Subject: Tracked carrier for our machine-building customers

Hello,

We supply running gear to builders of inspection, spraying and fire-fighting machines. They want a bare, radio-driven chassis on two rubber tracks, with a small tilt head, to which they bolt their own equipment. We expect to sell 100 a year and can pay €9,000 each.

It travels on a 1,200 × 800 mm pallet with nothing overhanging, and must pass under pipework 600 mm high. Four people lift it from the van, so 130 kg at most, without payload.

Payloads weigh up to 100 kg. Most are shared equally between front and rear, but some builders will put everything at the front. Front units take six M6 bolts, 120 mm apart across, in rows 135 and 125 mm apart. Other units stand on feet 292 mm apart, each with four M5 screws on 42 × 46 mm. The head carries up to 5 kg of the total, centred within 50 mm of its mounting face, and tilts from level to 25 degrees up. Payloads also need 24 V at 2 A.

The ground is gravel, mud and rubble, with slopes to 30 degrees. Please allow for 3 g over bumps, and keep 60 mm under the hull when it stands loaded on the level. We need at least 2 km/h, and 1.5 hours at an average 700 W from a 48 V battery. It works outdoors in rain and dust, to IP54, on days up to 35 °C. Emergency stopping must follow IEC 60204-1 and bring it to rest within 0.5 m.

We know you as a sheet-metal and machining shop. We can put €40,000 into tooling altogether, and you told us that two fitters will do all the assembly, so please plan for that.

Regards,
Purchasing

**Design reasoning**

**What the ground asks of the drive**

I start with the steepest climb. I expect about 113 kg for the chassis, so 213 kg laden. On 30 degrees that is 213 × 9.81 × 0.5 = 1,045 N, or 522 N a track. The cords run 114.5 mm from the sprocket's axis, which makes 60 N m. Rolling resistance of a tenth of the weight on the ground adds 10, so each sprocket needs 70 N m.

A 750 W servo motor of 2.4 N m through a 50:1 gearbox of 92% efficiency gives 2.4 × 50 × 0.92 = 110 N m. The gearbox bears 130, or 90 with a service factor for reversing, so I rate the drive at 90. Short peaks may reach 150, above the gearbox's own figure: missed. The drivers' limit must come down from 27 A to 23, which gives 128; that needs a test. At 3,000 rpm the sprocket makes one turn a second, 0.72 m or 2.6 km/h. A 3 N m brake on the motor holds 150 N m at the sprocket, against 60 on the slope.

The pallet fixes how the motors lie. Two 148 mm tracks on 606 mm centres, with fenders over them, come to 764 mm, and the hull between them is 430 wide, 424 inside. Two 175 mm motors in line with the sprockets would leave 37 mm each for a reducer. So each motor lies lengthwise and drives through a right-angle hypoid gearbox with a hollow 25 mm bore.

The 42CrMo4 shaft runs in two 6205 bearings in a turned aluminium housing. The housing is centred in a ring that is bored after welding, so weld distortion doesn't reach the gearbox. The hub's key takes the peak as well: 150 N m at 12.5 mm radius is 12 kN, on 24 × 3 mm of flank, 167 MPa, where the C45 hub yields at about 300.

**A hull that welders can seal**

A bolted frame with panels would need a seal along every edge. I choose a welded tub: 3 mm S355 sides, and a belly and deck of 2 mm S235. The sheet is laser cut, and belly and deck are bent, which needs no tooling and serves the price. Aluminium would be lighter, but 130 kg doesn't require it.

Three lids close the top. Each has a foam gasket, squeezed from 6 to 4.2 mm on a welded upstand. Screws through the sealed skin have bonded seals, or end in blind bosses or, at the lamps, in blind holes behind a gasket. Four handles of 12 mm stainless rod pass through the deck, about 28 kg for each person.

The openings follow what must come out: battery in front, electronics in the middle, motors behind. The head stands on the middle lid. That leaves the front lid for the M6 payload frame, and its middle lies 59 mm ahead of the front wheels' axles. This can't stay so; the check below says why.

**Carrying 3 g into a 3 mm wall**

Wheels fixed to the frame would pass every stone on to the payload, so I want sprung arms. Arms hung singly from the hull would load the wall badly: 1,500 N on one wheel, 88 mm out, puts 132 N m into one patch of 3 mm sheet. Instead, each side has a frame of two 3 mm plates, 62 mm apart, on five C45 studs. The studs share the load, and 4 mm doublers spread it over the wall.

Three trailing arms a side swing on bronze bushes over stainless sleeves. Each has an inclined coil strut in polymer bushes. Rear and middle wheels rise 31 mm before the rubber bump rings meet the guides. The front springs are the stiffest, 130 N/mm against 58 behind and 39 in the middle, because the payload frame is there. They get two bump rings, which end the travel at 21 mm. The sprocket is unsprung and sits high enough to keep its belt 18 mm off the ground when the robot is empty.

**Wheels, sprockets and belt**

One robot has 20 wheels, 4 idlers and 2 sprockets. Turning 2,000 wheels a year would fill a lathe, so this is where the tooling money goes: three moulds, in glass-filled nylon. Wheels and idlers are moulded round turned aluminium hubs, each with two 6202 bearings, because the track's lugs push sideways.

Nylon creeps under a screw. In the sprocket, six steel sleeves therefore carry the clamp from nut ring to hub, and also drive the nylon: 150 N m on a 32 mm radius is 780 N a sleeve, on 13 × 15 mm, 4 MPa.

The tracks are bought in a common size, 36 links of 60 mm. An M12 screw moves the idler through 30 mm. A spring of 30 N/mm, fitted at 810 N, follows up to 9 mm, within the same travel, when the arms rise and the belt goes slack.

**The head**

Five kilograms centred 50 mm beyond the yoke's face, itself 85 mm from the axis, make 5 × 9.81 × 0.135 = 6.6 N m. The yoke adds about 0.3. A self-locking worm gearmotor of 8 N m holds this without a brake. A keyed lever meets stops at −1 and 26 degrees, just outside the working range.

**Power and stopping**

1.5 h at 700 W is 1,050 Wh, and a 48 V, 30 Ah pack holds 1,440. It lies low in front, strapped to the cross members. Fuse, isolator and contactor feed two servo drivers, and a converter gives 24 V to the controller board and the payload socket. The socket's feed has a 3 A fuse: fuses should carry at most three quarters of their rating for long, and one of 2 A would carry all of it.

One stop button sits on the rear face and one high on the nose. With the rear one alone, the robot could be stopped from the front only by radio. As drawn, the front one ends 1 mm behind the tracks' noses. A track of nominal length is 13 mm shorter and sets the idler 7 mm back; the button then leads by 6 mm, still within the drawn length.

Both buttons lie in series with a relay that the receiver's stop line holds, and this loop acts on the servo drivers directly. When it opens, they ramp the motors down unaided at 0.1 g, which from 0.72 m/s takes 0.26 m. Such drivers cost more, but if the ramp hung on the processor and this failed, the robot could roll 2.2 m in the 3 s before the power is cut. At rest the board drops contactor and brakes. A delayed relay cuts them after 0.9 to 3 s whatever the processor does, which is stop category 1. All cables run inside; the head's two go up through glands in the middle lid, with enough slack to lift it.

**Assembly by two fitters**

The hull is welded, leak-tested, bored and coated first. Each track frame is built on its own studs and bolted on from inside the hull. Drive cartridges, gearboxes and motors follow, then sprocket and track slide on together and the outer wheels keep the track in place. Electronics, battery and lids come last. A motor comes out through the rear hatch alone; a gearbox also needs track and sprocket off.

**Check against the brief**

- Pallet: met, 1,003 × 764 mm, and at most 1,013 long with the idlers fully out, where the plates' slots stop them. Height: met, 501 mm.
- Mass under 130 kg: to be weighed. I estimate 113, and used that for the loads.
- Payload mounts: met, six M6 holes 120 mm apart across, in rows 135 and 125 mm apart, and feet 292 mm apart, each with four M5 threads on 42 × 46 mm. 24 V at 2 A: to be tested in a warm hull.
- 100 kg shared, on 30 degrees: torque met straight up, 70 of 90 N m. Turning there isn't shown: it takes 44 on the level, and the two together must be worked out before release. The slope also asks a grip of 0.58 of the load on the ground, to be tested on gravel and mud. I estimate that it tips forward at 37 degrees; to be tested. Uphill, the belt under the sprocket touches the ground from about 24 degrees.
- 100 kg all at the front, on 30 degrees: missed. I estimate tipping onto the tracks' noses from 13 degrees downhill, or 0.23 g. The front wheels have to move forward, and so do the idlers in their way, on longer tracks; the pallet leaves 187 mm. How far must be worked out with the height of the equipment, and turning will take more torque.
- 3 g: to be tested. The hull wall at a stud is the place to watch, at an estimated 182 MPa.
- 60 mm under the hull: 76 empty, an estimated 67 with everything in front; to be tested.
- Speed: met, 2.6 km/h. Running time: met on capacity.
- Head: met at rest, 25 degrees and 7 of 8 N m. At 3 g the same load makes 21 N m, against the gearmotor's peak of 14: missed. The head needs a gearmotor that bears 21 N m, which will take more room.
- Stopping: 0.26 m by calculation, with or without the processor; to be tested. Missed if all power fails at speed, or only the 24 V that holds the brakes open: they close at once, and a front-loaded robot may pitch. Either loss must itself start the ramp, and buffers behind the isolator and the converter have to feed drivers and brakes to its end; their size must be worked out.
- IP54, and 35 °C with an estimated 20 K of heating inside: to be tested.
- €9,000 each and €40,000 for tooling: not costed. Bent sheet, bought tracks and gearboxes, and only three moulds serve both, but the sums must be done before release.
- Two fitters: to be tested. At 100 a year they have about two working days for each robot.

One other trade-off remains: the front wheels have less travel than the rest. Two points are more than that, and stay open. The suspension joints run dry and unsealed in mud: they need seals, unless a wear test shows that they last without. Rubble or a wall may press the button on the nose, and so stop the robot: a guard that leaves it free for a hand has to be worked out.

The model that follows still lacks five changes. I won't release it before the front wheels with their idlers and tracks, the buffers, the head's gearmotor, the drivers' lower limit and the nose button's guard are in it.

design.py (build123d, millimetres) builds the pieces and their assembly, and ends with product, the parts list, where each made piece names the folder of its shop programs. Its other words: bodies: what moves as one, the first standing still; joins: how the copies of a body hold; joints: a tree, each at 0 in the pose drawn; stops: copies that meet at the end of a range; loops: pins that close a linkage; couples: gears, screws, belts and cables; rolls: how it runs on the floor; springs: their two ends; cables: drawn only; order: each copy with the way it comes from, and how far; show: about six seconds of the product at work; along: threaded on before the wire is fixed; carries: the load of its use; yearly: how many are made in a year; spec: the ratings, loads, sizes and flows of such a product; drives: what moves each axis; tools: tool points with their payload. Part 1 of 3:

FILE: design.py
"""Rubber track robot chassis: a skid-steer carrier with six sprung stations and a tilt head.

x is the robot's left, y its rear, z up.
"""
import math

from build123d import *


SIDES = (1, -1)
FENDER_T, THIN_T, SKIN_T, WALL_T = 1.2, 1.5, 2, 3  # sheet gauges
CLEAR = {3: 3.4, 4: 4.5, 5: 5.5, 6: 6.6, 8: 9, 12: 13}
PITCH = {3: 0.5, 4: 0.7, 5: 0.8, 6: 1, 8: 1.25, 12: 1.75, 14: 2}

# Hull
HULL_X, FLOOR_Z, DECK_Z, CREASE_Z = 215, 76, 345, 275
NOSE_Y, TAIL_Y, RAKE = -450, 410, 26
INSIDE_X = HULL_X - WALL_T
BACK_Y = TAIL_Y + RAKE
DECK_LINE = [(BACK_Y, CREASE_Z), (TAIL_Y, DECK_Z), (NOSE_Y, DECK_Z), (NOSE_Y - RAKE, CREASE_Z)]
BELLY_LINE = [DECK_LINE[-1], (-474, 188), (-335, FLOOR_Z), (412, FLOOR_Z), (BACK_Y, 105), DECK_LINE[0]]
LAMP_X, LAMP_UP, LAMP, BEZEL, BEZEL_SCREW = 158, 4, (38, 32), (62, 56), (48, 42)
WELL_DEEP = 24
HANDLE_X, HANDLE_Y, HANDLE_SPAN, HANDLE_H, HANDLE_D, HANDLE_R = 203, (-333, 277), 155, 48, 12, 20
HANDLE_SINK = 5  # the legs pass through the deck and are welded under it
# On the back the switches stand above the gearboxes, which slide inward off their shafts
PANEL_Z, PANEL_X = 245, {"Vent": -165, "Isolator": -120, "Payload socket": -60, "Stop button": 0, "Charge socket": 60, "Antenna": 120}
PANEL_HOLES = {22: 22.5, 12: CLEAR[12]}  # thread: hole; IEC 60947-5-1
MEMBER, MEMBER_WALL, MEMBER_Y, MEMBER_HOLE_X = 20, 1.5, (-280, -160, -60, 72), 165
WELD_BOSS_D, WELD_BOSS_L, WELD_BOSS_THREAD, WELD_GAP = 10, 14, 9.5, 0.5
DOUBLER, DOUBLER_T = (50, 84), 4
RUBBER_T, RUBBER_FITTED = 1, 0.85  # flat gaskets
BONDED_SEALS = {5: (10, 1), 6: (11, 1), 8: (14, 1), 12: (20, 1.5)}  # thread: outside, thickness of the steel ring
MEMBER_TOP = FLOOR_Z + SKIN_T + MEMBER

# Fenders
FENDER_X, FENDER_LIP, FLAP_L, FLAP_ANGLE = 382, 29, 142, 48
RIB_Y, RIB_ROOT, RIB_TIP = range(-445, TAIL_Y, 210), 26, 14
RING_AT, RING_D, RING_H, RING_SLOT = (300, 298), 115, 13, (40, 6)
SQUARE_AT, SQUARE, SQUARE_BAR, SQUARE_T = (297, -315), (54, 50), 5, 4

# Lids: front and rear edge, half width
LIDS = {"Front": (-425, -113, 192), "Middle": (-109, 133, 211), "Rear": (137, 364, 192)}
EAR_L, EAR_X = 36, LIDS["Middle"][2]  # behind the handles the rear lid widens
LID_H, LID_GAP, LID_SCREW_Y, LID_SCREW_Z = 25, 1, 75, 11
LID_Z = DECK_Z + LID_H
RIM_PLAY, BOSS_PLAY, GASKET_T, GASKET_FITTED, GASKET_W = 1.5, 0.25, 6, 4.2, 10
RIM_H = LID_H - THIN_T - GASKET_FITTED
HATCHES = {"Front": (-415, -123, 182), "Middle": (-86, 108, 200), "Rear": (143, 358, 182)}
POSTS, POST_D = [(s * x, y) for x, y in ((85, -94), (122, 117)) for s in SIDES], 12
FRAME_X, FRAME_H, FRAME_WINDOW, FRAME_HOLE_X, FRAME_HOLE_Y = 77, 22, (98, 262), 60, (-130, 5, 130)
PAD, PAD_X, PAD_Y, PAD_SLOT, PAD_SCREW = (54, 58), 146, {"Front": -175, "Rear": 320}, (32, 16), (42, 46)
PORT_D, PORT_Y = 20, -165
SPARE_PORTS = {12: (-136, -60), 6: (-165, -50)}  # in the middle lid, for a payload's aerials: diameter and place

# Tilt head
HEAD_X, HEAD_FRONT, HEAD_BACK, HEAD_H, HEAD_CHAMFER = 100, -80, 85, 131, 28
HEAD_LINE = [(HEAD_BACK, 0), (HEAD_BACK, HEAD_H), (HEAD_FRONT + HEAD_CHAMFER, HEAD_H), (HEAD_FRONT, HEAD_H - HEAD_CHAMFER), (HEAD_FRONT, 0)]
HEAD_HOLE, HEAD_HOLE_D = (-37, 62), 33
HEAD_TOP_Y, HEAD_TOP_HOLES, HEAD_TOP_SPARE, HEAD_TOP_D = 20, (160, 100), (-45, 50), 3
HEAD_BACK_HOLE, HEAD_BACK_D = (25, HEAD_H - 16), 4
HEAD_T = THIN_T
TILT_Y, TILT_H, TILT_RANGE = 48, 36, 25
TILT_Z = LID_Z + TILT_H
YOKE_R, YOKE_L, YOKE_TOP, YOKE_SHELF, YOKE_PCD = 26, 85, 14, 30, 38
YOKE_HOLE_X, YOKE_HOLE_Z, YOKE_PORT = (40, 80), -10, 12  # for a payload's M5 bolts and its lead
COVER, COVER_Z, COVER_SCREW = (190, 94), 53, (176, 78)
FOOT, FOOT_T, FOOT_SCREW_Y = (16, 90), 5, (-62, 4)
BOSS_D, BOSS_L, TILT_SHAFT_D, TILT_HUB_T = 32, 20, 12, 6
TILT_CASE_X, TILT_SCREWS, BRACKET_SCREWS = 20, ((-20, -6), (20, -6), (0, 24)), ((46, 30), (46, 66))
TILT_STOPS, LEVER_X, LEVER_T, LEVER_HUB, HEEL_Y, HEEL_R = (-1, TILT_RANGE + 1), 30, 8, 12, 16, 4
HOME_R, HOME_GAP, HOME_L, FLAG = 46, 0.9, 40, (53, -10, 2.5)  # the home switch sees the lever's flag below 3 degrees
# Shims on the hubs are chosen to leave this end play at each bush, so that the flag keeps its gap to the home switch
TILT_SHIM, TILT_PLAY = (20.2, 28, 0.5), 0.1
GLANDS, CLIPS_AT = ((-45, -50), (-45, -22)), ((-70, 128), (70, 128))
WALL_CLIP_Y, WALL_CLIP_Z = (-150, -330), 270  # on the hull's left wall, for the cable to the nose

# Tracks: endless rubber track 148 x 60 x 36
TRACK_X, TRACK_W, LINKS, BELT_T, CLEAT_H = 303, 148, 36, 9, 9
LUG_X, LUG_W, LUG_L, LUG_H, BOW_R = 27, 16, 28, 22, 450
WHEEL_R, IDLER_R, SPROCKET_R, WHEEL_W, WHEEL_X = 55, 82, 110, 30, 37
SPROCKET, IDLER, ROLLERS = (355, 146), (-397, 207), ((255, 234), (-38, 234))
ROAD_Z = CLEAT_H + BELT_T + WHEEL_R
BEARING_FACE, WHEEL_HOLES = 23.5, 8
B6202, B6205 = (15, 35, 11), (25, 52, 15)
WHEEL_BEARINGS, BEARING_SPACER = (0, BEARING_FACE - B6202[2]), (15.1, 21, BEARING_FACE - 2 * B6202[2])  # two in each wheel take the lugs' side thrust
# Moulded wheels: radius, width of the rim, radius of the boss and of its mouth, diameter and place of the holes
WHEEL_FORMS = {"Wheel": (WHEEL_R, 7.5, (25.5, 21), (6.5, 36.5)), "Idler": (IDLER_R, 11, (36, 23.5), (16, 52))}
WEB_FACE, MOULD_WALL, WHEEL_RIB_Z = 24, 3.5, 9
WHEEL_HUB_D, WHEEL_HUB_LIP, WHEEL_HUB_GROOVE, WHEEL_HUB_BARE = 41, 31, (39, 3), 1.5  # the mould holds the hub by its bare end
HUB_TIGHT, BUSH_TIGHT, AXLE_TIGHT = 0.02, 0.04, 0.05  # interference on the diameter, of the wheels' bearings, the bushes and the idler's axle
CIRCLIP = (55, 2)  # DIN 472 for a bore of 52: groove diameter and ring thickness
AXLE_SEAT, AXLE_NECK, AXLE_BODY, AXLE_FLATS = B6202[0] - 0.02, 21, 24, 18  # the seats are g6: the wheels go on by hand

# Track frames and suspension
FRAME_W, PLATE_TOP, PLATE_LOW, PLATE_T, PLATE_LIP = 62, 257, 160, WALL_T, 18
WINDOWS, WINDOW_Z, WINDOW_SLANT, REAR_SLOT_Y = {1: ((140, 30), (-90, -210)), -1: ((183, 55), (-68, -196))}, (181, 209), 26, 186
PLATE_X = FRAME_W / 2 + PLATE_T
ARM_L, ARM_LEAN, ARM_GAP = 90, 32, 44
ARM_RANGE, FRONT_RANGE = 28, 20  # to the bump rings. The stiff front springs get two: laden, every arm has 19 degrees or more left
ARM_WAY = Vector(0, math.sin(math.radians(ARM_LEAN)), -math.cos(math.radians(ARM_LEAN)))
PIVOT_Y, PIVOT_Z = (148, -55, -258), ROAD_Z - ARM_L * ARM_WAY.Z
ROAD_WHEELS = [(y + ARM_L * ARM_WAY.Y, ROAD_Z) for y in PIVOT_Y]
STUDS = [*((y, PIVOT_Z) for y in PIVOT_Y), (107, 231), (-167, 231)]
STUD_D, STUD_BODY, STUD_NECK, STUD_TIP = 14, 22, TRACK_X - PLATE_X - HULL_X - DOUBLER_T, 32
STUD_FLATS = (19, 40, 12)  # for a spanner: across, place and width
BUSH, THRUST_WASHER = (20, 23, 20, 30, 1.5), (20.1, 28, 1)  # bore, outside, length, flange and its thickness
JOURNAL_D = BUSH[0] - 0.1  # the bush's bore closes by 0.03 in the press
STRUT_PIN, STRUT_ANGLE, STRUT_L = (84, 19), 40, 100
UPPER_BUSH, LOWER_BUSH, SLIDE_BUSH = (14, 16, 20), (12, 14, 20), (8, 10, 10, 13, 1)  # a strut's polymer bushes
EYE_D, PIN_PLAY, PIN_SPIGOT, PIN_LOBE = 22, 0.06, (10, 2.7), 10
STRUT_WAY = Vector(0, -math.cos(math.radians(STRUT_ANGLE)), -math.sin(math.radians(STRUT_ANGLE)))
STRUT_EYE = Vector(0, *STRUT_PIN) + STRUT_WAY * STRUT_L
SPRING_L, SPRING_SEAT, SEAT_D, SEAT_T = 74, 13.5, 41, 3.5
# Outside, wire, active coils, free and fitted length: 58, 39, 130 and 30 N/mm. The rear springs' preload of 500 N keeps the laden sprocket 14 mm off the ground;
# the payload frame lies ahead of the front wheels, whose springs are the stiffest. All are of shot-peened silicon-chromium wire.
SPRINGS = {"Rear spring": (40, 6, 5.75, 82.5, SPRING_L), "Spring": (36, 5, 5.5, 81, SPRING_L), "Front spring": (40, 7, 5.25, 79, SPRING_L), "Tension spring": (26, 4, 8, 73, 46)}
# The bump ring meets the guide after 21 mm; the guide screw's head then lies the ring's whole thickness short of the upper bush
GUIDE_D, GUIDE_BORE, GUIDE_TOP, GUIDE_END, ROD_Z, ROD_L, BUMP_D, BUMP_T, REBOUND_T = 25, 13.5, -10.5, 53.5, 40.5, 40, 22, 6, 2
GUIDE_FLOOR = ROD_Z + REBOUND_T + SLIDE_BUSH[4]
BLOCK_Y, BLOCK, BLOCK_SCREW_Z = -257, (15, 56), 20
SLIDER_NOSE, SLIDER_END, SLIDER_H, SLIDER_BORE, SLIDER_FLOOR, DRAIN, TENSION = 22, 88, 35, 27, 16, (5, 22), (-20, 10)
PLUNGER_D, PLUNGER_FLANGE, DOWEL, DOWEL_Z, TAKE_UP = SLIDER_BORE - 0.3, (33, 4), (5, 20), 8, 9
# A web over the slider joins the two plates to a channel; its screws lie behind the idler. 700 N from the side move the axle 0.4 mm
FORK_WEB, FORK_WEB_T, FORK_WEB_Z, FORK_SCREW_Y, FORK_HOLE_Y, FORK_HOLE_D = (-408, -250), 12, 242, (-400, -346), (-373, -319, -275), 38

# Drives: size 050 gearbox face and 80 mm servo motor face
PINS, PIN_R, PIN_D, PIN_L, DISC_T = 12, 98, 24, 66, 15  # the belt lies on the pins' crowns
HUB_D, HUB_T, HUB_BARREL, HUB_PCD, NUT_RING, NUT_RING_T = 84, 7, 40, 64, (48, 80), 8
DOG_BORE, DOG_D, DOG_TIGHT, DOG_SEAT = 8.4, 13, 0.05, (13.2, 2.5)  # the sprocket's steel sleeves, and their seats in the hub's flange
SHAFT_D, DRIVE_FLANGE, DRIVE_BOSS, DRIVE_PCD, DRIVE_RING, DRIVE_RING_T, DRIVE_FOOT = 25, 135, 100, 116, 130, 6, 90
O_RING, O_GROOVE = (125, 2), (2.7, 1.5)  # ISO 3601 face seal: inside and cord; the groove's width and depth
GEARBOX_FACE, GEARBOX_W, GEARBOX_PILOT, GEARBOX_PCD, GEARBOX_THREAD, INPUT_Z, INPUT_FACE, RATIO = 200, 85, 70, 85, 10, 50, 80, 50
GEARBOX_X = GEARBOX_FACE - GEARBOX_W / 2
FLANGE_X, BEARINGS_X, HUB_X, SHAFT_X = (HULL_X, HULL_X + 10), (211, 248), 275, (112, 313)
HUB_SEAT = SHAFT_X[1] + 1
SHAFT_FITS = (SHAFT_D - 0.04, SHAFT_D + 0.01, SHAFT_D - 0.01)  # in the gearbox, in the bearings (k5), in the hub
KEYS = {"Hub key": (294, 32), "Gearbox key": (GEARBOX_X, 56)}  # DIN 6885 A 8 x 7: middle along x, length
MOTOR, MOTOR_L, MOTOR_PCD = 80, 175, 90

# Battery and electronics
BATTERY, BATTERY_Y = (300, 170, 150), sum(MEMBER_Y[:2]) / 2
MOUNT_H, SHELF, SHELF_Y = 15, (380, 180), sum(MEMBER_Y[2:]) / 2
SHELF_Z = MEMBER_TOP + MOUNT_H + WALL_T
# Units on the electronics plate: middle, size, and the two screws at plus and minus this from the middle
UNITS = {
    "Motor driver": ([(s * 88, -20) for s in SIDES], (140, 45, 85), (77, 0)),
    "Contactor": ([(-120, 28)], (44, 44, 55), (29, 0)),
    "Fuse holder": ([(-110, -65)], (56, 26, 26), (35, 0)),
    "Fuse block": ([(-118, 74)], (50, 40, 24), (32, 0)),
    "Charge diode": ([(-174, 32)], (24, 28, 14), (0, 21)),
    "Converter": ([(-44, 50)], (64, 60, 30), (0, 37)),
    "Negative post": ([(30, -65)], (22, 22, 24), (18, 0)),
    "Receiver": ([(105, -65)], (42, 32, 14), (28, 0)),
    "Precharge resistor": ([(-32, -66)], (40, 16, 16), (27, 0)),
}
STRAP_W, STRAP_END = 20, MEMBER_HOLE_X + 8
CLINCH = {4: (5.4, 7.9), 5: (6.4, 8.7)}  # self-clinching nuts: hole in the sheet, body
BOARD, BOARD_AT, BOARD_HOLES, BOARD_T, STANDOFF_H, STANDOFF_D = (140, 90), (72, 50), (130, 80), 1.6, 7, 4.2
BOARD_Z = SHELF_Z + STANDOFF_H
# Sockets on the controller board, from its middle
SOCKETS = {"supply": (-62, 22), "stop": (-62, 3), "charger": (-62, -10.5), "contactor": (-62, -22), "right brake": (-37, 38), "left brake": (-23, 38), "tilt": (0, 38), "home": (24, 38),
           "payload": (46, 38), "nose stop": (62, -20), "right driver": (-35, -38), "left driver": (-8, -38), "receiver": (19, -38), "precharge": (46, -38)}


# ---------------------------------------------------------------- shared features

UP = (Align.CENTER, Align.CENTER, Align.MIN)
DOWN = (Align.CENTER, Align.CENTER, Align.MAX)


def near(builder, *points):
    return [builder.vertices().sort_by_distance(Vector(*p))[0] for p in points]


def outline(corners):
    """A closed outline through corners (x, y) or (x, y, radius)."""
    turn = sum(a[0] * b[1] - a[1] * b[0] for a, b in zip(corners, corners[1:] + corners[:1]))
    with BuildSketch() as s:
        Polygon(*[c[:2] for c in corners[::1 if turn > 0 else -1]], align=None)
        for radius in sorted({c[2] for c in corners if len(c) > 2}):
            fillet(near(s, *[c[:2] for c in corners if c[2:] == (radius,)]), radius)
    return s.sketch


def turned(corners):
    """The half section of a turned piece through corners (diameter, z) or (diameter, z, chamfer)."""
    points = []
    for k, (d, z, *cut) in enumerate(corners):
        here = Vector(d / 2, z)
        beside = [Vector(c[0] / 2, c[1]) for c in (corners[k - 1], corners[(k + 1) % len(corners)])]
        points += [here + (p - here).normalized() * cut[0] for p in beside] if cut else [here]
    return Plane.XZ * outline([(p.X, p.Y) for p in points])


def bent(line, t, trim=0):
    """The section of sheet t thick that lies to the left of the line; inner radius t. trim shortens both ends, for a weld."""
    p = [Vector(*q) for q in line]
    ways = [(b - a).normalized() for a, b in zip(p, p[1:])]
    p[0], p[-1] = p[0] + ways[0] * trim, p[-1] - ways[-1] * trim
    left = [Vector(-w.Y, w.X) for w in ways]
    one, other = [(p[0].X, p[0].Y)], [tuple(p[0] + left[0] * t)[:2]]
    for q, m, n in zip(p[1:], left, left[1:]):
        outer = m.cross(n).Z > 0
        one.append((q.X, q.Y, 2 * t if outer else t))
        other.append((*tuple(q + (m + n) * (t / (1 + m.dot(n))))[:2], t if outer else 2 * t))
    return outline([*one, (p[-1].X, p[-1].Y), tuple(p[-1] + left[-1] * t)[:2], *other[::-1]])


def fold(start, along, down, inward, length, t):
    """Adds a square bend whose outer corner would run from start; the sheet comes from inward and goes on down."""
    down, inward = Vector(down), Vector(inward)
    plane = Plane(Vector(start) + (down + inward) * 2 * t, x_dir=-down, z_dir=down.cross(inward))
    with BuildSketch() as s:
        Circle(2 * t)
        Circle(t, mode=Mode.SUBTRACT)
        Rectangle(2 * t, 2 * t, align=Align.MIN, mode=Mode.INTERSECT)
    extrude(plane * s.sketch, amount=length, dir=along)


def flange(start, along, down, inward, length, depth, t, stop=(0, 0), ends=(0, 0), slant=(0, 0)):
    """Adds a square flange. Its bend stops short of each end by stop, its leg by ends, and by slant more for each mm of depth."""
    along, down = Vector(along), Vector(down)
    fold(Vector(start) + along * stop[0], along, down, inward, length - sum(stop), t)
    leg = [(ends[0] + slant[0] * d, d) for d in (2 * t, depth)] + [(length - ends[1] - slant[1] * d, d) for d in (depth, 2 * t)]
    extrude(Plane(start, x_dir=along, z_dir=along.cross(down)) * outline(leg), amount=t, dir=inward)


def tapped(place, d, depth):
    """Cuts a blind thread into the face at place, against its z; the drill goes three pitches deeper."""
    with Locations(place):
        Cylinder(d / 2, depth, align=DOWN, mode=Mode.SUBTRACT)
        Cylinder((d - PITCH[d]) / 2, depth + 3 * PITCH[d], align=DOWN, mode=Mode.SUBTRACT)


def keyway(d, w, deep):
    """Cuts a keyway to DIN 6885 toward +x through a bore along z."""
    Box(d / 2 + deep, w, 200, align=(Align.MIN, Align.CENTER, Align.CENTER), mode=Mode.SUBTRACT)


def keyseat(d, z, length, w, deep):
    """Cuts a round-ended keyseat to DIN 6885 on the +x side of a shaft along z."""
    with BuildSketch() as s:
        SlotOverall(length, w, rotation=90)
    extrude(Plane.YZ.offset(d / 2 - deep) * Pos(0, z) * s.sketch, amount=deep, mode=Mode.SUBTRACT)


def flats(across, z, width):
    """Cuts two flats, toward +x and -x, on a shaft along z."""
    with Locations(*[(s * across, 0, z) for s in SIDES]):
        Box(across, 2 * across, width, mode=Mode.SUBTRACT)


def circle_of(pcd, count, start=0):
    return [(pcd / 2 * math.cos(a), pcd / 2 * math.sin(a)) for a in (math.radians(start + 360 * k / count) for k in range(count))]


def corners_of(w, h):
    return [(i * w / 2, j * h / 2) for i in SIDES for j in SIDES]


def facet(end, x):
    """The middle of a lamp opening on the nose (end -1) or tail (end 1); z looks out."""
    y = (TAIL_Y if end > 0 else NOSE_Y) + end * RAKE / 2
    return Plane((x, y, (DECK_Z + CREASE_Z) / 2), x_dir=(1, 0, 0), z_dir=(0, end * (DECK_Z - CREASE_Z), RAKE)).location * Pos(0, -end * LAMP_UP)


MEMBER_BOSSES = [(s * MEMBER_HOLE_X, y) for y in MEMBER_Y for s in SIDES]
LAMPS = [facet(end, s * LAMP_X) for end in (-1, 1) for s in SIDES]
NOSE_STOP = facet(-1, 0) * Pos(0, 12)  # so high that the button adds nothing to the drawn length
HANDLE_FEET = [(s * HANDLE_X, y + k * HANDLE_SPAN / 2) for s in SIDES for y in HANDLE_Y for k in SIDES]
HEAD_FEET = [(s * (HEAD_X - HEAD_T - FOOT[0] / 2), y) for s in SIDES for y in FOOT_SCREW_Y]
PAD_SCREWS = {lid: [(s * PAD_X + u, y + v) for s in SIDES for u, v in corners_of(*PAD_SCREW)] for lid, y in PAD_Y.items()}


def lid_size(lid, inset=0):
    """Middle along y, width and length of a lid."""
    front, rear, half = LIDS[lid]
    return (front + rear) / 2, 2 * (half - inset), rear - front - 2 * inset


# ---------------------------------------------------------------- hull

def make_hull_side():
    with BuildPart() as side:
        with BuildSketch(Plane.YZ):
            add(outline([(*p, 2 * SKIN_T) for p in DECK_LINE + BELLY_LINE[1:-1]]))
            with Locations(*STUDS):
                Circle(CLEAR[12] / 2, mode=Mode.SUBTRACT)
            with Locations(SPROCKET):
                Circle(DRIVE_BOSS / 2 + 0.5, mode=Mode.SUBTRACT)
                with Locations(*circle_of(DRIVE_PCD, 6, 30)):
                    Circle(CLEAR[6] / 2, mode=Mode.SUBTRACT)
        extrude(amount=WALL_T / 2, both=True)
    return side.part


def make_doubler():
    """Spreads a stud's bending moment over the wall"""
    with BuildPart() as doubler:
        with BuildSketch():
            SlotOverall(DOUBLER[1], DOUBLER[0])
            Circle(CLEAR[12] / 2, mode=Mode.SUBTRACT)
        extrude(amount=DOUBLER_T)
    return doubler.part


def make_belly():
    with BuildPart() as belly:
        extrude(Plane.YZ * bent(BELLY_LINE, SKIN_T, 0.45), amount=INSIDE_X, both=True)
        with BuildSketch(Plane.XZ.offset(-BACK_Y)):
            for name, x in PANEL_X.items():
                with Locations((x, PANEL_Z)):
                    Circle(PANEL_HOLES[PANEL_PARTS[name][0]] / 2)
        extrude(amount=SKIN_T, mode=Mode.SUBTRACT)
    return belly.part


def make_deck():
    with BuildPart() as deck:
        extrude(Plane.YZ * bent(DECK_LINE, SKIN_T, 0.45), amount=INSIDE_X, both=True)
        with BuildSketch(Plane.XY.offset(DECK_Z)):
            for front, rear, half in HATCHES.values():
                with Locations((0, (front + rear) / 2)):
                    RectangleRounded(2 * half, rear - front, 6)
            with Locations(*HANDLE_FEET):
                Circle(HANDLE_D / 2 + 0.1)
        extrude(amount=-SKIN_T, mode=Mode.SUBTRACT)
        with BuildSketch(*[Plane(at) for at in LAMPS]):
            RectangleRounded(*LAMP, 1.5)
            with Locations(*corners_of(*BEZEL_SCREW)):
                Circle(2)
        extrude(amount=-SKIN_T, mode=Mode.SUBTRACT)
        with BuildSketch(Plane(NOSE_STOP)):
            Circle(PANEL_HOLES[22] / 2)
        extrude(amount=-SKIN_T, mode=Mode.SUBTRACT)
    return deck.part


def make_rim(lid):
    """Half of the upstand round a hatch"""
    _, w, l = lid_size(lid, THIN_T + RIM_PLAY)
    with BuildPart() as rim:
        extrude(bent([(w / 2, 0), (w / 2, l / 2), (-w / 2, l / 2), (-w / 2, 0)], SKIN_T), amount=RIM_H, dir=(0, 0, 1))
        if lid != "Middle":
            with BuildSketch(Plane.YZ):
                with Locations((LID_SCREW_Y, LID_SCREW_Z)):
                    Circle(WELD_BOSS_D / 2 + 0.1)
            extrude(amount=w, both=True, mode=Mode.SUBTRACT)
    return rim.part


def make_weld_boss():
    """A blind M5 thread for thin walls. It slides in its hole, and the welding jig sets how far it stands out"""
    with BuildPart() as boss:
        revolve(turned([(0, -WELD_BOSS_L), (WELD_BOSS_D, -WELD_BOSS_L, 0.5), (WELD_BOSS_D, 0, 1), (0, 0)]))  # a weld chamfer, dressed flush
        tapped(Pos(0, 0, 0), 5, WELD_BOSS_THREAD)
    return boss.part


def make_lid_post():
    """Takes a screw of the middle lid"""
    h = LID_H - THIN_T
    with BuildPart() as post:
        revolve(turned([(0, 0), (POST_D, 0, 0.5), (POST_D, h, 0.5), (0, h)]))
        tapped(Pos(0, 0, h), 5, 11)
    return post.part


def make_cross_member():
    """Stiffens the floor and carries battery and electronics"""
    with BuildPart() as member:
        with BuildSketch(Plane.YZ):
            RectangleRounded(MEMBER, MEMBER, 2 * MEMBER_WALL)
            RectangleRounded(MEMBER - 2 * MEMBER_WALL, MEMBER - 2 * MEMBER_WALL, MEMBER_WALL, mode=Mode.SUBTRACT)
        extrude(amount=INSIDE_X - WELD_GAP, both=True)
        with Locations(*[(s * MEMBER_HOLE_X, 0, 0) for s in SIDES]):
            Cylinder(WELD_BOSS_D / 2 + 0.1, MEMBER, align=UP, mode=Mode.SUBTRACT)
    return member.part


def make_drive_ring():
    """It stiffens the wall at a drive, centres the housing and takes its six screws; its foot leads the track's pull into the floor"""
    with BuildPart() as ring:
        with BuildSketch():
            Circle(DRIVE_RING / 2)
            Rectangle(SPROCKET[1] - FLOOR_Z - SKIN_T, DRIVE_FOOT, align=(Align.MIN, Align.CENTER))
            Circle(DRIVE_BOSS / 2, mode=Mode.SUBTRACT)
            with Locations(*circle_of(DRIVE_PCD, 6)):
                Circle(3, mode=Mode.SUBTRACT)  # M6
        extrude(amount=DRIVE_RING_T)
    return ring.part


def make_handle():
    with BuildPart() as handle:
        with BuildLine(Plane.YZ) as path:
            FilletPolyline(*[(s * HANDLE_SPAN / 2, z) for s, z in ((-1, -HANDLE_SINK), (-1, HANDLE_H), (1, HANDLE_H), (1, -HANDLE_SINK))], radius=HANDLE_R)
        with BuildSketch(Plane.XY.offset(-HANDLE_SINK)):
            with Locations((0, -HANDLE_SPAN / 2)):
                Circle(HANDLE_D / 2)
        sweep(path=path.line)
    return handle.part


def make_bezel():
    with BuildPart() as bezel:
        with BuildSketch():
            RectangleRounded(*BEZEL, 7)
            RectangleRounded(*LAMP, 1.5, mode=Mode.SUBTRACT)
            with Locations(*corners_of(*BEZEL_SCREW)):
                Circle(2, mode=Mode.SUBTRACT)
        extrude(amount=WALL_T)
    return bezel.part


def make_lamp_well():
    """Closes a lamp opening from behind"""
    with BuildPart() as well:
        with BuildSketch():
            RectangleRounded(*[v - 4 for v in BEZEL], 5)
        extrude(amount=-12)
        with BuildSketch():
            RectangleRounded(*[v + 5 for v in LAMP], 4)
        extrude(amount=-WELL_DEEP)
        with BuildSketch():
            RectangleRounded(*LAMP, 1.5)
        extrude(amount=2.5 - WELL_DEEP, mode=Mode.SUBTRACT)
        with Locations(*corners_of(*BEZEL_SCREW)):
            Hole(1.4, 10)
    return well.part


def make_lamp_gasket():
    """Between the deck and a lamp well"""
    with BuildPart() as gasket:
        with BuildSketch():
            RectangleRounded(*[v - 4 for v in BEZEL], 5)
            RectangleRounded(*LAMP, 1.5, mode=Mode.SUBTRACT)
            with Locations(*corners_of(*BEZEL_SCREW)):
                Circle(1.8, mode=Mode.SUBTRACT)
        extrude(amount=RUBBER_T)
    return gasket.part


# ---------------------------------------------------------------- fenders

def make_fender(side=1):
    """Origin on the deck's level at the hull's wall. 
    The mitres of the flap's lips are welded shut after bending, and are drawn open"""
    t, w = FENDER_T, FENDER_X - HULL_X
    flap = Vector(0, math.cos(math.radians(FLAP_ANGLE)), -math.sin(math.radians(FLAP_ANGLE)))
    mitre, rake = math.tan(math.radians(FLAP_ANGLE / 2)), RAKE / (DECK_Z - CREASE_Z)
    line = [(TAIL_Y + flap.Y * FLAP_L, flap.Z * FLAP_L), (TAIL_Y, 0), (NOSE_Y, 0), (NOSE_Y - rake * FENDER_LIP, -FENDER_LIP)]
    with BuildPart() as fender:
        extrude(Plane.YZ.offset(2 * t) * bent(line, t), amount=w - 4 * t, dir=(1, 0, 0))
        for x, inward in ((0, 1), (w, -1)):
            flange((x, NOSE_Y, 0), (0, 1, 0), (0, 0, -1), (inward, 0, 0), TAIL_Y - NOSE_Y, FENDER_LIP, t, (2 * t, 2 * t), (0, 0.25), (-rake, mitre))
            flange((x, TAIL_Y, 0), flap, (0, flap.Z, -flap.Y), (inward, 0, 0), FLAP_L, FENDER_LIP, t, (2 * t, 0), (0.25, 0), (mitre, 0))
        if side < 0:
            mirror(about=Plane.YZ, mode=Mode.REPLACE)
    return fender.part


def make_fender_rib():
    """Carries a hand's weight on the fender to the hull's wall; origin under the fender's middle"""
    x, clip = (FENDER_X - HULL_X) / 2 - FENDER_T, 3
    with BuildPart() as rib:
        edge = [(clip - x, 0), (-x, -clip), (-x, -RIB_ROOT), (x - WELD_GAP, -RIB_TIP), (x - WELD_GAP, -clip), (x - WELD_GAP - clip, 0)]
        extrude(Plane.XZ * outline(edge), amount=SKIN_T / 2, both=True)
    return rib.part


def make_fender_ring():
    r = RING_D / 2
    with BuildPart() as ring:
        Cylinder(r, RING_H, align=UP)
        Hole(r - WALL_T)
        half = math.degrees(RING_SLOT[0] / 2 / r)
        for k in range(4):
            revolve(Rot(0, 0, 45 + 90 * k - half) * turned([(r, 0), (3 * r, 0), (3 * r, RING_SLOT[1]), (r, RING_SLOT[1])]), revolution_arc=2 * half, mode=Mode.SUBTRACT)
    return ring.part


def make_fender_frame():
    with BuildPart() as frame:
        with BuildSketch():
            RectangleRounded(*SQUARE, 3)
            RectangleRounded(*[v - 2 * SQUARE_BAR for v in SQUARE], 1, mode=Mode.SUBTRACT)
        extrude(amount=SQUARE_T)
    return frame.part


# ---------------------------------------------------------------- lids

def make_lid(lid):
    """Origin in the middle of the top face. The middle lid stands on its posts, the others on the deck.
    The corners have reliefs for the bends"""
    (y, w, l), t, deep, gap = lid_size(lid), THIN_T, LID_H - (LID_GAP if lid == "Middle" else 0), 0.5
    back, wide = (l / 2 + EAR_L, EAR_X) if lid == "Rear" else (l / 2, w / 2)
    with BuildPart() as part:
        with BuildSketch(Plane.XY.offset(-t)):
            Rectangle(w - 4 * t, l - 4 * t)
            if lid == "Rear":
                with Locations((0, l / 2)):
                    Rectangle(w - 4 * t, 4 * t)
                    Rectangle(2 * wide - 4 * t, EAR_L - 2 * t, align=(Align.CENTER, Align.MIN))
            with Locations((0, -y)):
                if lid == "Front":
                    with Locations((0, PORT_Y), *[(s * PAD_X, PAD_Y[lid]) for s in SIDES]):
                        Circle(PORT_D / 2, mode=Mode.SUBTRACT)
                elif lid == "Rear":
                    with Locations(*[(s * PAD_X, PAD_Y[lid]) for s in SIDES]):
                        RectangleRounded(*[v - 4 for v in PAD_SLOT], 2, mode=Mode.SUBTRACT)
                else:
                    with Locations(*POSTS, *HEAD_FEET, *BRACKET_SCREWS):
                        Circle(CLEAR[5] / 2, mode=Mode.SUBTRACT)
                    with Locations(*GLANDS):
                        Circle(6.1, mode=Mode.SUBTRACT)
                    for d, at in SPARE_PORTS.items():
                        with Locations(at):
                            Circle(d / 2, mode=Mode.SUBTRACT)
                if lid in PAD_SCREWS:
                    with Locations(*PAD_SCREWS[lid]):
                        Circle(WELD_BOSS_D / 2 + 0.1, mode=Mode.SUBTRACT)
        extrude(amount=t)
        for s, edge, half in ((-1, -l / 2, w / 2), (1, back, wide)):
            flange((-half, edge, 0), (1, 0, 0), (0, 0, -1), (0, -s, 0), 2 * half, deep, t, (2 * t, 2 * t), (gap, gap))
            flange((s * w / 2, -l / 2, 0), (0, 1, 0), (0, 0, -1), (-s, 0, 0), l, deep, t, (2 * t, 2 * t), (t + gap, t + gap))
            if lid == "Rear":
                flange((s * wide, l / 2, 0), (0, 1, 0), (0, 0, -1), (-s, 0, 0), EAR_L, deep, t, (2 * t, 2 * t), (2 * t, t + gap))
                flange((s * wide, l / 2, -4 * t), (0, 0, -1), (-s, 0, 0), (0, 1, 0), deep - 4 * t, wide - w / 2, t)
        if lid != "Middle":
            with BuildSketch(Plane.YZ):
                with Locations(*[(s * LID_SCREW_Y, LID_SCREW_Z - LID_H) for s in SIDES]):
                    Circle(3)
            extrude(amount=w, both=True, mode=Mode.SUBTRACT)
    return part.part


def make_lid_gasket(lid):
    """EPDM foam, glued into the lid and squeezed by the rim"""
    y, w, l = lid_size(lid, THIN_T + 1)
    with BuildPart() as gasket:
        with BuildSketch():
            RectangleRounded(w, l, 4)
            RectangleRounded(w - 2 * GASKET_W, l - 2 * GASKET_W, 2, mode=Mode.SUBTRACT)
            if lid == "Middle":
                with Locations((0, -y)), Locations(*POSTS):
                    Circle(POST_D / 2 + 1, mode=Mode.SUBTRACT)
        extrude(amount=-GASKET_T)
    return gasket.part


def make_payload_frame():
    l = lid_size("Front", 2 * THIN_T)[2]
    with BuildPart() as frame:
        extrude(Plane.XZ * bent([(FRAME_X, 0), (FRAME_X, FRAME_H), (-FRAME_X, FRAME_H), (-FRAME_X, 0)], SKIN_T), amount=l / 2, both=True)
        with BuildSketch(Plane.XY.offset(FRAME_H)):
            RectangleRounded(*FRAME_WINDOW, 2)
            with Locations(*[(s * FRAME_HOLE_X, y) for s in SIDES for y in FRAME_HOLE_Y]):
                Circle(CLEAR[6] / 2)
        extrude(amount=-SKIN_T, mode=Mode.SUBTRACT)
    return frame.part


def make_pad(lid):
    """A foot of a payload, round the port for its lead. Its four screws go into blind bosses, which are seal-welded into the lid before the pad covers them."""
    with BuildPart() as pad:
        with BuildSketch():
            RectangleRounded(*PAD, 4)
            if lid == "Front":
                Circle(PORT_D / 2 + 2, mode=Mode.SUBTRACT)
            else:
                RectangleRounded(*PAD_SLOT, 2, mode=Mode.SUBTRACT)
            with Locations(*corners_of(*PAD_SCREW)):
                Circle(CLEAR[5] / 2, mode=Mode.SUBTRACT)
        extrude(amount=WALL_T)
    return pad.part


# ---------------------------------------------------------------- tilt head, origin on the middle lid

def make_head_shell():
    with BuildPart() as shell:
        extrude(Plane.YZ * bent(HEAD_LINE, HEAD_T), amount=HEAD_X - HEAD_T, both=True)
        with BuildSketch(Plane.XZ.offset(-HEAD_BACK)):
            with Locations((0, COVER_Z)):
                RectangleRounded(COVER[0] - 30, COVER[1] - 26, 6)
                with Locations(*corners_of(*COVER_SCREW)):
                    Circle(CLINCH[4][0] / 2)
            with Locations(HEAD_BACK_HOLE):
                Circle(HEAD_BACK_D / 2)
        extrude(amount=HEAD_T, mode=Mode.SUBTRACT)
        with Locations((0, HEAD_TOP_Y, HEAD_H)), Locations(*corners_of(*HEAD_TOP_HOLES), HEAD_TOP_SPARE):
            Hole(HEAD_TOP_D / 2, HEAD_T)
    return shell.part


def make_head_side():
    with BuildPart() as side:
        with BuildSketch(Plane.YZ):
            add(outline([HEAD_LINE[0], *[(*p, 2 * HEAD_T) for p in HEAD_LINE[1:-1]], HEAD_LINE[-1]]))
            with Locations(HEAD_HOLE):
                Circle(HEAD_HOLE_D / 2, mode=Mode.SUBTRACT)
            with Locations((TILT_Y, TILT_H)):
                Circle(BOSS_D / 2 - 0.9, mode=Mode.SUBTRACT)
        extrude(amount=HEAD_T / 2, both=True)
    return side.part


def make_head_foot():
    span = FOOT_SCREW_Y[1] - FOOT_SCREW_Y[0]
    with BuildPart() as foot:
        with BuildSketch():
            RectangleRounded(*FOOT, 2)
            with Locations(*[(0, s * span / 2) for s in SIDES]):
                Circle(2.5, mode=Mode.SUBTRACT)  # M5
        extrude(amount=FOOT_T)
    return foot.part


def make_head_cover():
    with BuildPart() as cover:
        with BuildSketch():
            RectangleRounded(*COVER, 3)
            with Locations(*corners_of(*COVER_SCREW)):
                Circle(CLEAR[4] / 2, mode=Mode.SUBTRACT)
        extrude(amount=HEAD_T)
    return cover.part


def make_tilt_boss():
    """Seat of a bush inside the head"""
    with BuildPart() as boss:
        revolve(turned([(BUSH[1], 0, 0.5), (BOSS_D - 2, 0), (BOSS_D - 2, -HEAD_T), (BOSS_D + 2, -HEAD_T), (BOSS_D + 2, -BOSS_L, 0.5), (BUSH[1], -BOSS_L, 0.5)]))
    return boss.part


HUB_FACE = HEAD_X + BUSH[4] + TILT_SHIM[2] + TILT_PLAY
YOKE_X = HUB_FACE + TILT_HUB_T
TILT_KEYS = (-(HEAD_X - 6), 0, LEVER_X + LEVER_T / 2, HEAD_X - 6)


def make_tilt_hub():
    d = JOURNAL_D
    with BuildPart() as hub:
        revolve(turned([(TILT_SHAFT_D, -BUSH[2], 0.5), (d, -BUSH[2], 0.8), (d, 0), (2 * YOKE_R - 2, 0, 0.5), (2 * YOKE_R - 2, TILT_HUB_T, 0.5), (TILT_SHAFT_D, TILT_HUB_T, 0.5)]))
        keyway(TILT_SHAFT_D, 4, 1.8)
        with Locations(*circle_of(YOKE_PCD, 4, 45)):
            Hole(2)  # M4
    return hub.part


def make_tilt_shaft():
    """Keyed to the gearmotor, the stop lever and both hubs"""
    d, end = TILT_SHAFT_D - 0.03, YOKE_X - 0.3
    with BuildPart() as shaft:
        revolve(turned([(0, -end), (d, -end, 0.8), (d, end, 0.8), (0, end)]))
        for z in TILT_KEYS:
            keyseat(TILT_SHAFT_D, z, 20, 4, 2.5)
    return shaft.part


def make_tilt_bracket():
    """Origin under the tilt axis; it holds the gearmotor against its torque and carries the home switch"""
    x = TILT_CASE_X
    with BuildPart() as bracket:
        extrude(Plane.XZ * bent([(x, TILT_H + HOME_R + 10), (x, 0), (x + 35, 0)], WALL_T), amount=29, both=True)
        with BuildSketch(Plane.YZ.offset(x)):
            with Locations((0, TILT_H)):
                Circle(11)
                with Locations(*TILT_SCREWS):
                    Circle(CLEAR[5] / 2)
                with Locations((0, HOME_R)):
                    Circle(4.2)
        extrude(amount=WALL_T, mode=Mode.SUBTRACT)
        with Locations(*[(u, v - TILT_Y, WALL_T) for u, v in BRACKET_SCREWS]):
            Hole(CLINCH[5][0] / 2, WALL_T)
    return bracket.part


def make_stop_lever():
    """x looks down. A heel meets the bracket's foot just beyond each end of the working range"""
    heels = [Vector(TILT_H - WALL_T - HEEL_R, s * HEEL_Y).rotate(Axis.Z, -angle) for s, angle in zip(SIDES, TILT_STOPS)]
    (reach, a, b) = FLAG
    with BuildPart() as lever:
        with BuildSketch():
            add(outline([(0, 0), *[(p.X, p.Y) for p in heels]]))
            offset(amount=HEEL_R)
            Circle(LEVER_HUB)
            add(outline([(0, a), (0, b), (-reach, b, 2), (-reach, a, 2)]))
            Circle(TILT_SHAFT_D / 2, mode=Mode.SUBTRACT)
        extrude(amount=LEVER_T)
        keyway(TILT_SHAFT_D, 4, 1.8)
        with Locations(Location((0, 0, LEVER_T / 2), (-90, 0, 0))):
            Cylinder(2, LEVER_HUB + 1, align=UP, mode=Mode.SUBTRACT)  # M4
    return lever.part


def make_yoke():
    """Origin on the tilt axis."""
    t, x, top = WALL_T, YOKE_X + WALL_T, YOKE_TOP - 2 * WALL_T
    with BuildPart() as yoke:
        line = [(YOKE_L, -YOKE_R), (YOKE_L, YOKE_TOP), (YOKE_L - YOKE_SHELF, YOKE_TOP)]
        extrude(Plane.YZ * bent(line, t), amount=x - 2 * t, both=True)
        with BuildSketch(Plane.XZ.offset(-YOKE_L)):
            with Locations((0, YOKE_HOLE_Z)):
                Circle(YOKE_PORT / 2)
                with Locations(*[(s * u, 0) for s in SIDES for u in YOKE_HOLE_X]):
                    Circle(CLEAR[5] / 2)
        extrude(amount=t, mode=Mode.SUBTRACT)
        with BuildSketch() as arm:
            with BuildLine():
                nose = CenterArc((0, 0), YOKE_R, 80, 190)
                Polyline(nose @ 1, (YOKE_L - 2 * t, -YOKE_R), (YOKE_L - 2 * t, YOKE_TOP - 1), nose @ 0)
            make_face()
            with Locations(*circle_of(YOKE_PCD, 4, 45)):
                Circle(CLEAR[4] / 2, mode=Mode.SUBTRACT)
        for s in SIDES:
            fold((s * x, YOKE_L, -YOKE_R), (0, 0, 1), (0, -1, 0), (-s, 0, 0), YOKE_R + top, t)
            extrude(Plane.YZ.offset(s * x) * arm.sketch, amount=t, dir=(-s, 0, 0))
    return yoke.part

# ---------------------------------------------------------------- track frames

def make_side_plate(face=1):
    """Origin on the track's middle plane; face is the side of it on which the plate stands."""
    t, top = PLATE_T, PLATE_TOP - 2 * PLATE_T
    (y0, z0), (y1, _), (yi, zi) = *ROLLERS, IDLER
    low, high = WINDOW_Z
    runs = ((y1 + 32, y0 - 32), (-326, y1 - 32))
    lobes = [(y + u, z, r) for y in PIVOT_Y[::-1] for u, z, r in ((-38, PLATE_LOW, 6), (-32, 134, 14), (-12, 120, 20), (24, 122, 14), (35, PLATE_LOW, 6))]
    edge = [(runs[0][1], top), (runs[0][0], top), (runs[0][0], z0, 3), (runs[1][1], z0, 3), (runs[1][1], top),
            (yi - 36, top, 38), (yi - 36, zi - 30, 26), (yi + 45, PLATE_LOW, 20), *lobes[:-1], (PIVOT_Y[0] + 35, PLATE_LOW - 2, 6),
            (y0 - 14, PLATE_LOW - 2, 4), (y0 - 14, 190, 20), (y0 + 12, z0 - 14), (y0, z0), (runs[0][1], z0, 3)]
    with BuildSketch() as flatted:  # it keeps a roller's axle from turning
        Circle(AXLE_NECK / 2 + 0.15)
        Rectangle(AXLE_BODY, AXLE_FLATS + 0.3, mode=Mode.INTERSECT)
    with BuildPart() as plate:
        with BuildSketch(Plane.YZ.offset(FRAME_W / 2)):
            add(outline(edge))
            with Locations(*ROLLERS):
                Circle(20)
                add(flatted.sketch, mode=Mode.SUBTRACT)
            with Locations(*STUDS):
                Circle(STUD_D / 2 + 0.5, mode=Mode.SUBTRACT)
            with Locations(*[(y + STRUT_PIN[0], PIVOT_Z + STRUT_PIN[1]) for y in PIVOT_Y]):
                Circle(PIN_LOBE)
                Circle(PIN_SPIGOT[0] / 2 + 0.1, mode=Mode.SUBTRACT)
            with Locations(*[(BLOCK_Y, zi + s * BLOCK_SCREW_Z) for s in SIDES], *[(y, FORK_WEB_Z) for y in FORK_SCREW_Y]):
                Circle(CLEAR[6] / 2, mode=Mode.SUBTRACT)
            with Locations((yi - sum(TENSION) / 2, zi)):
                SlotCenterToCenter(TENSION[1] - TENSION[0] - 0.5, AXLE_NECK + 0.6, mode=Mode.SUBTRACT)
            with Locations(*[(BLOCK_Y + s * 15.5, zi + 1) for s in SIDES]):
                RectangleRounded(16, 64, 2, mode=Mode.SUBTRACT)
            for rear, front in WINDOWS[face]:
                add(outline([(rear, low, 2), (rear - WINDOW_SLANT, high, 4), (front, high, 2), (front + WINDOW_SLANT, low, 4)]), mode=Mode.SUBTRACT)
            if face > 0:
                with Locations((REAR_SLOT_Y, zi + 4)):
                    RectangleRounded(22, 58, 2, mode=Mode.SUBTRACT)
        extrude(amount=t)
        for a, b in runs:
            flange((PLATE_X, a, PLATE_TOP), (0, 1, 0), (-1, 0, 0), (0, 0, -1), b - a, PLATE_LIP, t)
        if face < 0:
            mirror(about=Plane.YZ, mode=Mode.REPLACE)
    return plate.part


STUD_END = STUD_NECK + 2 * PLATE_X + STUD_TIP
STUD_THREAD = STUD_NECK + 2 * PLATE_X - 2


def make_stud():
    with BuildPart() as stud:
        revolve(turned([(0, 0), (STUD_BODY, 0, 0.5), (STUD_BODY, STUD_NECK, 0.5), (STUD_D, STUD_NECK), (STUD_D, STUD_END, 1.3), (4, STUD_END), (0, STUD_END - 3.5)]))
        tapped(Rot(180, 0, 0), 12, 25)
        flats(*STUD_FLATS)
    return stud.part


def make_sleeve():
    """Sets the gap between the side plates, and is an arm's journal"""
    d, h = JOURNAL_D, FRAME_W / 2
    with BuildPart() as sleeve:
        revolve(turned([(STUD_D + 0.2, -h, 0.4), (d, -h, 0.5), (d, h, 0.5), (STUD_D + 0.2, h, 0.4)]))
    return sleeve.part


def both_ends(half):
    """The half section of a turned piece that is the same at both ends."""
    return turned(half + [(d, -z, *c) for d, z, *c in half[::-1]])


PIVOT_END = FRAME_W / 2 - THRUST_WASHER[2] - BUSH[4] - 0.2


def make_pivot_tube():
    with BuildPart() as tube:
        revolve(both_ends([(BUSH[1], PIVOT_END, 0.5), (BUSH[3] - 1, PIVOT_END, 0.5), (BUSH[3] - 1, ARM_GAP / 2), (32, ARM_GAP / 2, 0.5)]))
    return tube.part


AXLE_END, AXLE_THREAD = WHEEL_X + BEARING_FACE - 0.5, 16


def make_axle(shoulder=None, neck=AXLE_NECK):
    """A seat for a wheel's two bearings at each end. No axle can turn, so each wheel's screw is worked from its own side"""
    body = [(neck, shoulder), (AXLE_BODY, shoulder, 0.5)] if shoulder else []
    with BuildPart() as axle:
        revolve(both_ends([(0, AXLE_END), (AXLE_SEAT, AXLE_END, 0.6), (AXLE_SEAT, WHEEL_X), (neck, WHEEL_X, 0.5), *body]))
        for turn in (0, 180):
            tapped(Rot(turn, 0, 0) * Pos(0, 0, AXLE_END), 8, AXLE_THREAD)
    return axle.part


def make_road_axle():
    return make_axle(ARM_GAP / 2)


def make_roller_axle():
    with BuildPart() as axle:
        add(make_axle(FRAME_W / 2))
        for s in SIDES:
            flats(AXLE_FLATS, s * (FRAME_W / 2 + 4), 8)
    return axle.part


def make_idler_axle():
    return make_axle(neck=AXLE_NECK + AXLE_TIGHT)


def make_arm_cheek():
    """Origin on the pivot, x toward the axle. The tip lies to the strut's side, and so clears the sprocket at full bump."""
    r0, r1, aside = 28, 24, -5
    lean, skew = math.degrees(math.asin((r0 - r1) / math.hypot(ARM_L, aside))), math.degrees(math.atan2(aside, ARM_L))
    with BuildPart() as cheek:
        with BuildSketch():
            with BuildLine():
                top = CenterArc((0, 0), r0, skew + 90 - lean, 180 + 2 * lean)
                tip = CenterArc((ARM_L, aside), r1, skew + lean - 90, 180 - 2 * lean)
                Line(top @ 1, tip @ 0)
                Line(tip @ 1, top @ 0)
            make_face()
            Circle((BUSH[3] - 1) / 2 + 0.1, mode=Mode.SUBTRACT)
            with Locations((ARM_L, 0)):
                Circle(AXLE_NECK / 2 + 0.1, mode=Mode.SUBTRACT)
            with Locations((STRUT_EYE.dot(ARM_WAY), ARM_WAY.cross(STRUT_EYE).X)):
                Circle(LOWER_BUSH[0] / 2 + 0.1, mode=Mode.SUBTRACT)
        extrude(amount=PLATE_T / 2, both=True)
    return cheek.part


# The strut's pieces have their origin on its upper pin, z toward the lower one.

def make_spring_guide():
    """The upper bush crosses the bore for the guide screw's head, and shuts it against mud."""
    under = SPRING_SEAT - SEAT_T
    with BuildPart() as guide:
        revolve(turned([(GUIDE_BORE, GUIDE_TOP, 0.3), (EYE_D, GUIDE_TOP, 3.5), (EYE_D, under), (SEAT_D, under, 0.5), (SEAT_D, SPRING_SEAT, 0.5), (GUIDE_D, SPRING_SEAT),
                        (GUIDE_D, GUIDE_END, 1), (SLIDE_BUSH[1], GUIDE_END, 0.3), (SLIDE_BUSH[1], GUIDE_FLOOR), (GUIDE_BORE, GUIDE_FLOOR)]))
        Cylinder(UPPER_BUSH[1] / 2, SEAT_D, rotation=(0, 90, 0), mode=Mode.SUBTRACT)
    return guide.part


ROD_END = ROD_Z + ROD_L
EYE_THREAD = STRUT_L - LOWER_BUSH[1] / 2 - ROD_END


def make_spring_eye():
    seat = SPRING_SEAT + SPRING_L
    with BuildPart() as eye:
        revolve(turned([(0, ROD_END), (GUIDE_D, ROD_END, 1), (GUIDE_D, seat), (SEAT_D, seat, 0.5), (SEAT_D, seat + SEAT_T, 0.5), (EYE_D, seat + SEAT_T),
                        (EYE_D, STRUT_L + EYE_D / 2, 1), (0, STRUT_L + EYE_D / 2)]))
        with Locations((0, 0, ROD_END)):
            Cylinder(3, EYE_THREAD, align=UP, mode=Mode.SUBTRACT)  # M6
            Cylinder(2.5, STRUT_L - ROD_END, align=UP, mode=Mode.SUBTRACT)
        with Locations((0, 0, STRUT_L)):
            Cylinder(LOWER_BUSH[1] / 2, SEAT_D, rotation=(0, 90, 0), mode=Mode.SUBTRACT)
    return eye.part


def make_ring(bore, d, t):
    with BuildPart() as ring:
        Cylinder(d / 2, t, align=UP)
        Hole(bore / 2)
    return ring.part


def make_spring(name="Spring"):
    d, wire, _, _, fitted = SPRINGS[name]
    return make_ring(d - 2 * wire, d, fitted)


def make_bump_ring():
    return make_ring(7.7, BUMP_D, BUMP_T)  # 90 Shore A, stretched onto the guide screw


def make_strut_pin():
    """Its spigots carry the strut's load into the side plates"""
    h, d, (spigot, length) = FRAME_W / 2, UPPER_BUSH[0] - PIN_PLAY, PIN_SPIGOT
    with BuildPart() as pin:
        revolve(both_ends([(0, h + length), (spigot, h + length, 0.4), (spigot, h), (d, h, 0.3)]))
        for turn in (0, 180):
            tapped(Rot(turn, 0, 0) * Pos(0, 0, h + length), 6, 14)
    return pin.part


def make_spacer(pin, gap):
    """One on each side of a strut's eye centres it in the gap and covers its bush"""
    end, step, bore, d = gap / 2 - 0.2, EYE_D / 2 + 0.2, pin + 0.2, pin + 4
    with BuildPart() as spacer:
        revolve(turned([(bore, step, 0.3), (d, step, 0.3), (d, end, 0.3), (bore, end, 0.3)]))
    return spacer.part


def make_strut_spacer():
    return make_spacer(UPPER_BUSH[0], FRAME_W)


def make_eye_spacer():
    return make_spacer(LOWER_BUSH[0], ARM_GAP)


def make_tension_block():
    with BuildPart() as block:
        Box(FRAME_W, *BLOCK)
        Cylinder(6.1, BLOCK[0], rotation=(90, 0, 0), mode=Mode.SUBTRACT)
        for s in SIDES:
            for z in SIDES:
                tapped(Location((s * FRAME_W / 2, 0, z * BLOCK_SCREW_Z), (0, 90 * s, 0)), 6, 12)
    return block.part


def make_fork_web():
    """Leads a side load on the idler back to the studs, so that the plates pull and push instead of bending. The holes let mud fall through"""
    front, rear = FORK_WEB
    with BuildPart() as web:
        with Locations((0, (front + rear) / 2)):
            Box(FRAME_W, rear - front, FORK_WEB_T)
        with Locations(*[(0, y) for y in FORK_HOLE_Y]):
            Hole(FORK_HOLE_D / 2)
        for s in SIDES:
            for y in FORK_SCREW_Y:
                tapped(Location((s * FRAME_W / 2, y, 0), (0, 90 * s, 0)), 6, 12)
    return web.part


# The screw is turned until the plunger's flange meets the slider: the track then has 420 N, and its pull can't push the idler back.
# With all arms on their stops 12 mm of track are over: the spring in the slider takes them up and still holds 320 N.
SLIDER_W, PLUNGER_L = FRAME_W - 0.8, SLIDER_END - SLIDER_FLOOR - SPRINGS["Tension spring"][4]
PLUNGER_SLOT = (DOWEL_Z + TAKE_UP / 2 - 0.25, TAKE_UP + DOWEL[0] + 0.5, DOWEL[0] + 0.2, 3)  # middle, length, width, depth


def make_slider():
    """Origin on the idler's axis"""
    with BuildPart() as slider:
        with Locations((0, -SLIDER_NOSE)):
            Box(SLIDER_W, SLIDER_NOSE + SLIDER_END, SLIDER_H, align=(Align.CENTER, Align.MIN, Align.CENTER))
        Cylinder(AXLE_NECK / 2, FRAME_W, rotation=(0, 90, 0), mode=Mode.SUBTRACT)
        with Locations(Plane.XZ.offset(-SLIDER_END)):
            Cylinder(SLIDER_BORE / 2, SLIDER_END - SLIDER_FLOOR, align=UP, mode=Mode.SUBTRACT)
        with Locations(Location((0, SLIDER_END - DOWEL_Z, 0), (0, 90, 0))):
            Cylinder(DOWEL[0] / 2, FRAME_W, align=UP, mode=Mode.SUBTRACT)
        with Locations((0, DRAIN[1])):
            Cylinder(DRAIN[0] / 2, SLIDER_H, align=DOWN, mode=Mode.SUBTRACT)
    return slider.part


def make_tension_plunger():
    """The screw's nut and the spring's seat; origin on its flange, z toward the idler. The dowel in its slot keeps it from turning and ends its travel"""
    d, t = PLUNGER_FLANGE
    with BuildPart() as plunger:
        revolve(turned([(12, -t), (d, -t, 0.5), (d, 0, 0.5), (PLUNGER_D, 0), (PLUNGER_D, PLUNGER_L, 0.5), (12, PLUNGER_L)]))  # M12
        keyseat(PLUNGER_D, *PLUNGER_SLOT)
    return plunger.part


SCREW_COLLAR, SCREW_TAIL, SCREW_TIP = 12, 36, 70


def make_tension_screw():
    """Origin on the block's front face, z toward the idler"""
    with BuildPart() as screw:
        with BuildSketch():
            RegularPolygon(19 / 2, 6, major_radius=False)
        extrude(amount=SCREW_COLLAR)
        revolve(turned([(0, -SCREW_TAIL), (12, -SCREW_TAIL, 1.2), (12, SCREW_TIP, 1.2), (3, SCREW_TIP), (0, SCREW_TIP - 2.6)]))  # M12
    return screw.part


# ---------------------------------------------------------------- wheels, z = 0 on the face toward the frame

def hub_outside(start):
    """The outside of a wheel's hub as (diameter, z), from its outer end back to start."""
    (d, w), middle = WHEEL_HUB_GROOVE, BEARING_FACE / 2
    return [(WHEEL_HUB_D, BEARING_FACE), (WHEEL_HUB_D, middle + w / 2), (d, middle + w / 2), (d, middle - w / 2), (WHEEL_HUB_D, middle - w / 2), (WHEEL_HUB_D, start)]


def make_wheel_hub():
    """The seat of a wheel's bearings. The nylon is moulded round its knurl and groove"""
    seat, a, b = B6202[1] - HUB_TIGHT, B6202[2] + 0.05, WHEEL_BEARINGS[1] - 0.05
    with BuildPart() as hub:
        revolve(turned([*hub_outside(0), (seat, 0, 0.5), (seat, a), (WHEEL_HUB_LIP, a), (WHEEL_HUB_LIP, b), (seat, b), (seat, BEARING_FACE, 0.5)]))
    return hub.part


def make_wheel(kind="Wheel"):
    r, rim, (boss, mouth), hole = WHEEL_FORMS[kind]
    w, wall, web, hub = WHEEL_W, MOULD_WALL, WEB_FACE, WHEEL_HUB_D / 2 + MOULD_WALL
    front = [(r, 0), (r - 0.3, w, 2), (r - rim, w, 1), (r - rim - 2, web, 1), (boss + 1, web, 1), (boss - 0.5, w - 1, 1), (mouth + 0.6, w - 1), (mouth, BEARING_FACE),
             *[(d / 2, z) for d, z in hub_outside(WHEEL_HUB_BARE)], (hub + 1, WHEEL_HUB_BARE), (hub + 1, 0)]
    back = [(r - wall + 0.3, -1), (r - wall - 0.2, w - wall, 0.5), (r - rim + 2.2, w - wall, 0.5), (r - rim + 0.8, web - wall, 2)]
    if boss > hub + 6:
        back += [(boss - 2, web - wall, 2), (boss - 3.5, w - 1 - wall, 1), (mouth + wall + 0.3, w - 1 - wall, 1), (mouth + wall, web - 2.5, 1), (hub + 0.3, web - wall - 2, 1)]
    else:
        back += [(hub + 0.3, web - wall, 1)]
    with BuildPart() as pockets:
        revolve(Plane.XZ * outline([*back, (hub - 0.1, -1)]))
        for k in range(WHEEL_HOLES):
            rib = outline([(-0.9, WHEEL_RIB_Z), (0.9, WHEEL_RIB_Z), (1.2, w), (-1.2, w)])
            extrude(Rot(0, 0, 360 * (k + 0.5) / WHEEL_HOLES) * (Plane.YZ * rib), amount=r, mode=Mode.SUBTRACT)
    with BuildPart() as wheel:
        revolve(Plane.XZ * outline(front))
        add(pockets.part, mode=Mode.SUBTRACT)
        with PolarLocations(hole[1], WHEEL_HOLES):
            Hole(hole[0] / 2)
    return wheel.part


def make_idler():
    return make_wheel("Idler")


def track_path(grow):
    """The track's line, grow outside its running face, from the back of the sprocket over the top."""
    front, u, v = ROAD_WHEELS[-1], BOW_R - IDLER_R, BOW_R - WHEEL_R
    span = math.dist(IDLER, front)
    way = math.atan2(front[1] - IDLER[1], front[0] - IDLER[0]) + math.acos((u * u + span * span - v * v) / (2 * u * span))
    bow = (IDLER[0] + u * math.cos(way), IDLER[1] + u * math.sin(way))  # the stiff belt bows out between the idler and the first road wheel
    wheels = [(SPROCKET, SPROCKET_R), (ROLLERS[0], WHEEL_R), (IDLER, IDLER_R), (bow, BOW_R), (front, WHEEL_R), (ROAD_WHEELS[0], WHEEL_R), (SPROCKET, SPROCKET_R)]
    angles = [0]
    for (a, ra), (b, rb) in zip(wheels, wheels[1:]):
        angles.append((math.degrees(math.atan2(b[1] - a[1], b[0] - a[0]) - math.acos(round((ra - rb) / math.dist(a, b), 12)))) % 360)
    with BuildLine():
        arcs = [CenterArc(c, r + grow, a, b - a) for (c, r), a, b in zip(wheels, angles, angles[1:] + [360])]
        runs = [[Line(a @ 1, b @ 0)] if (a @ 1 - b @ 0).length > 1 else [] for a, b in zip(arcs, arcs[1:])]
    return [e for arc, run in zip(arcs, runs + [[]]) for e in (arc, *run)]
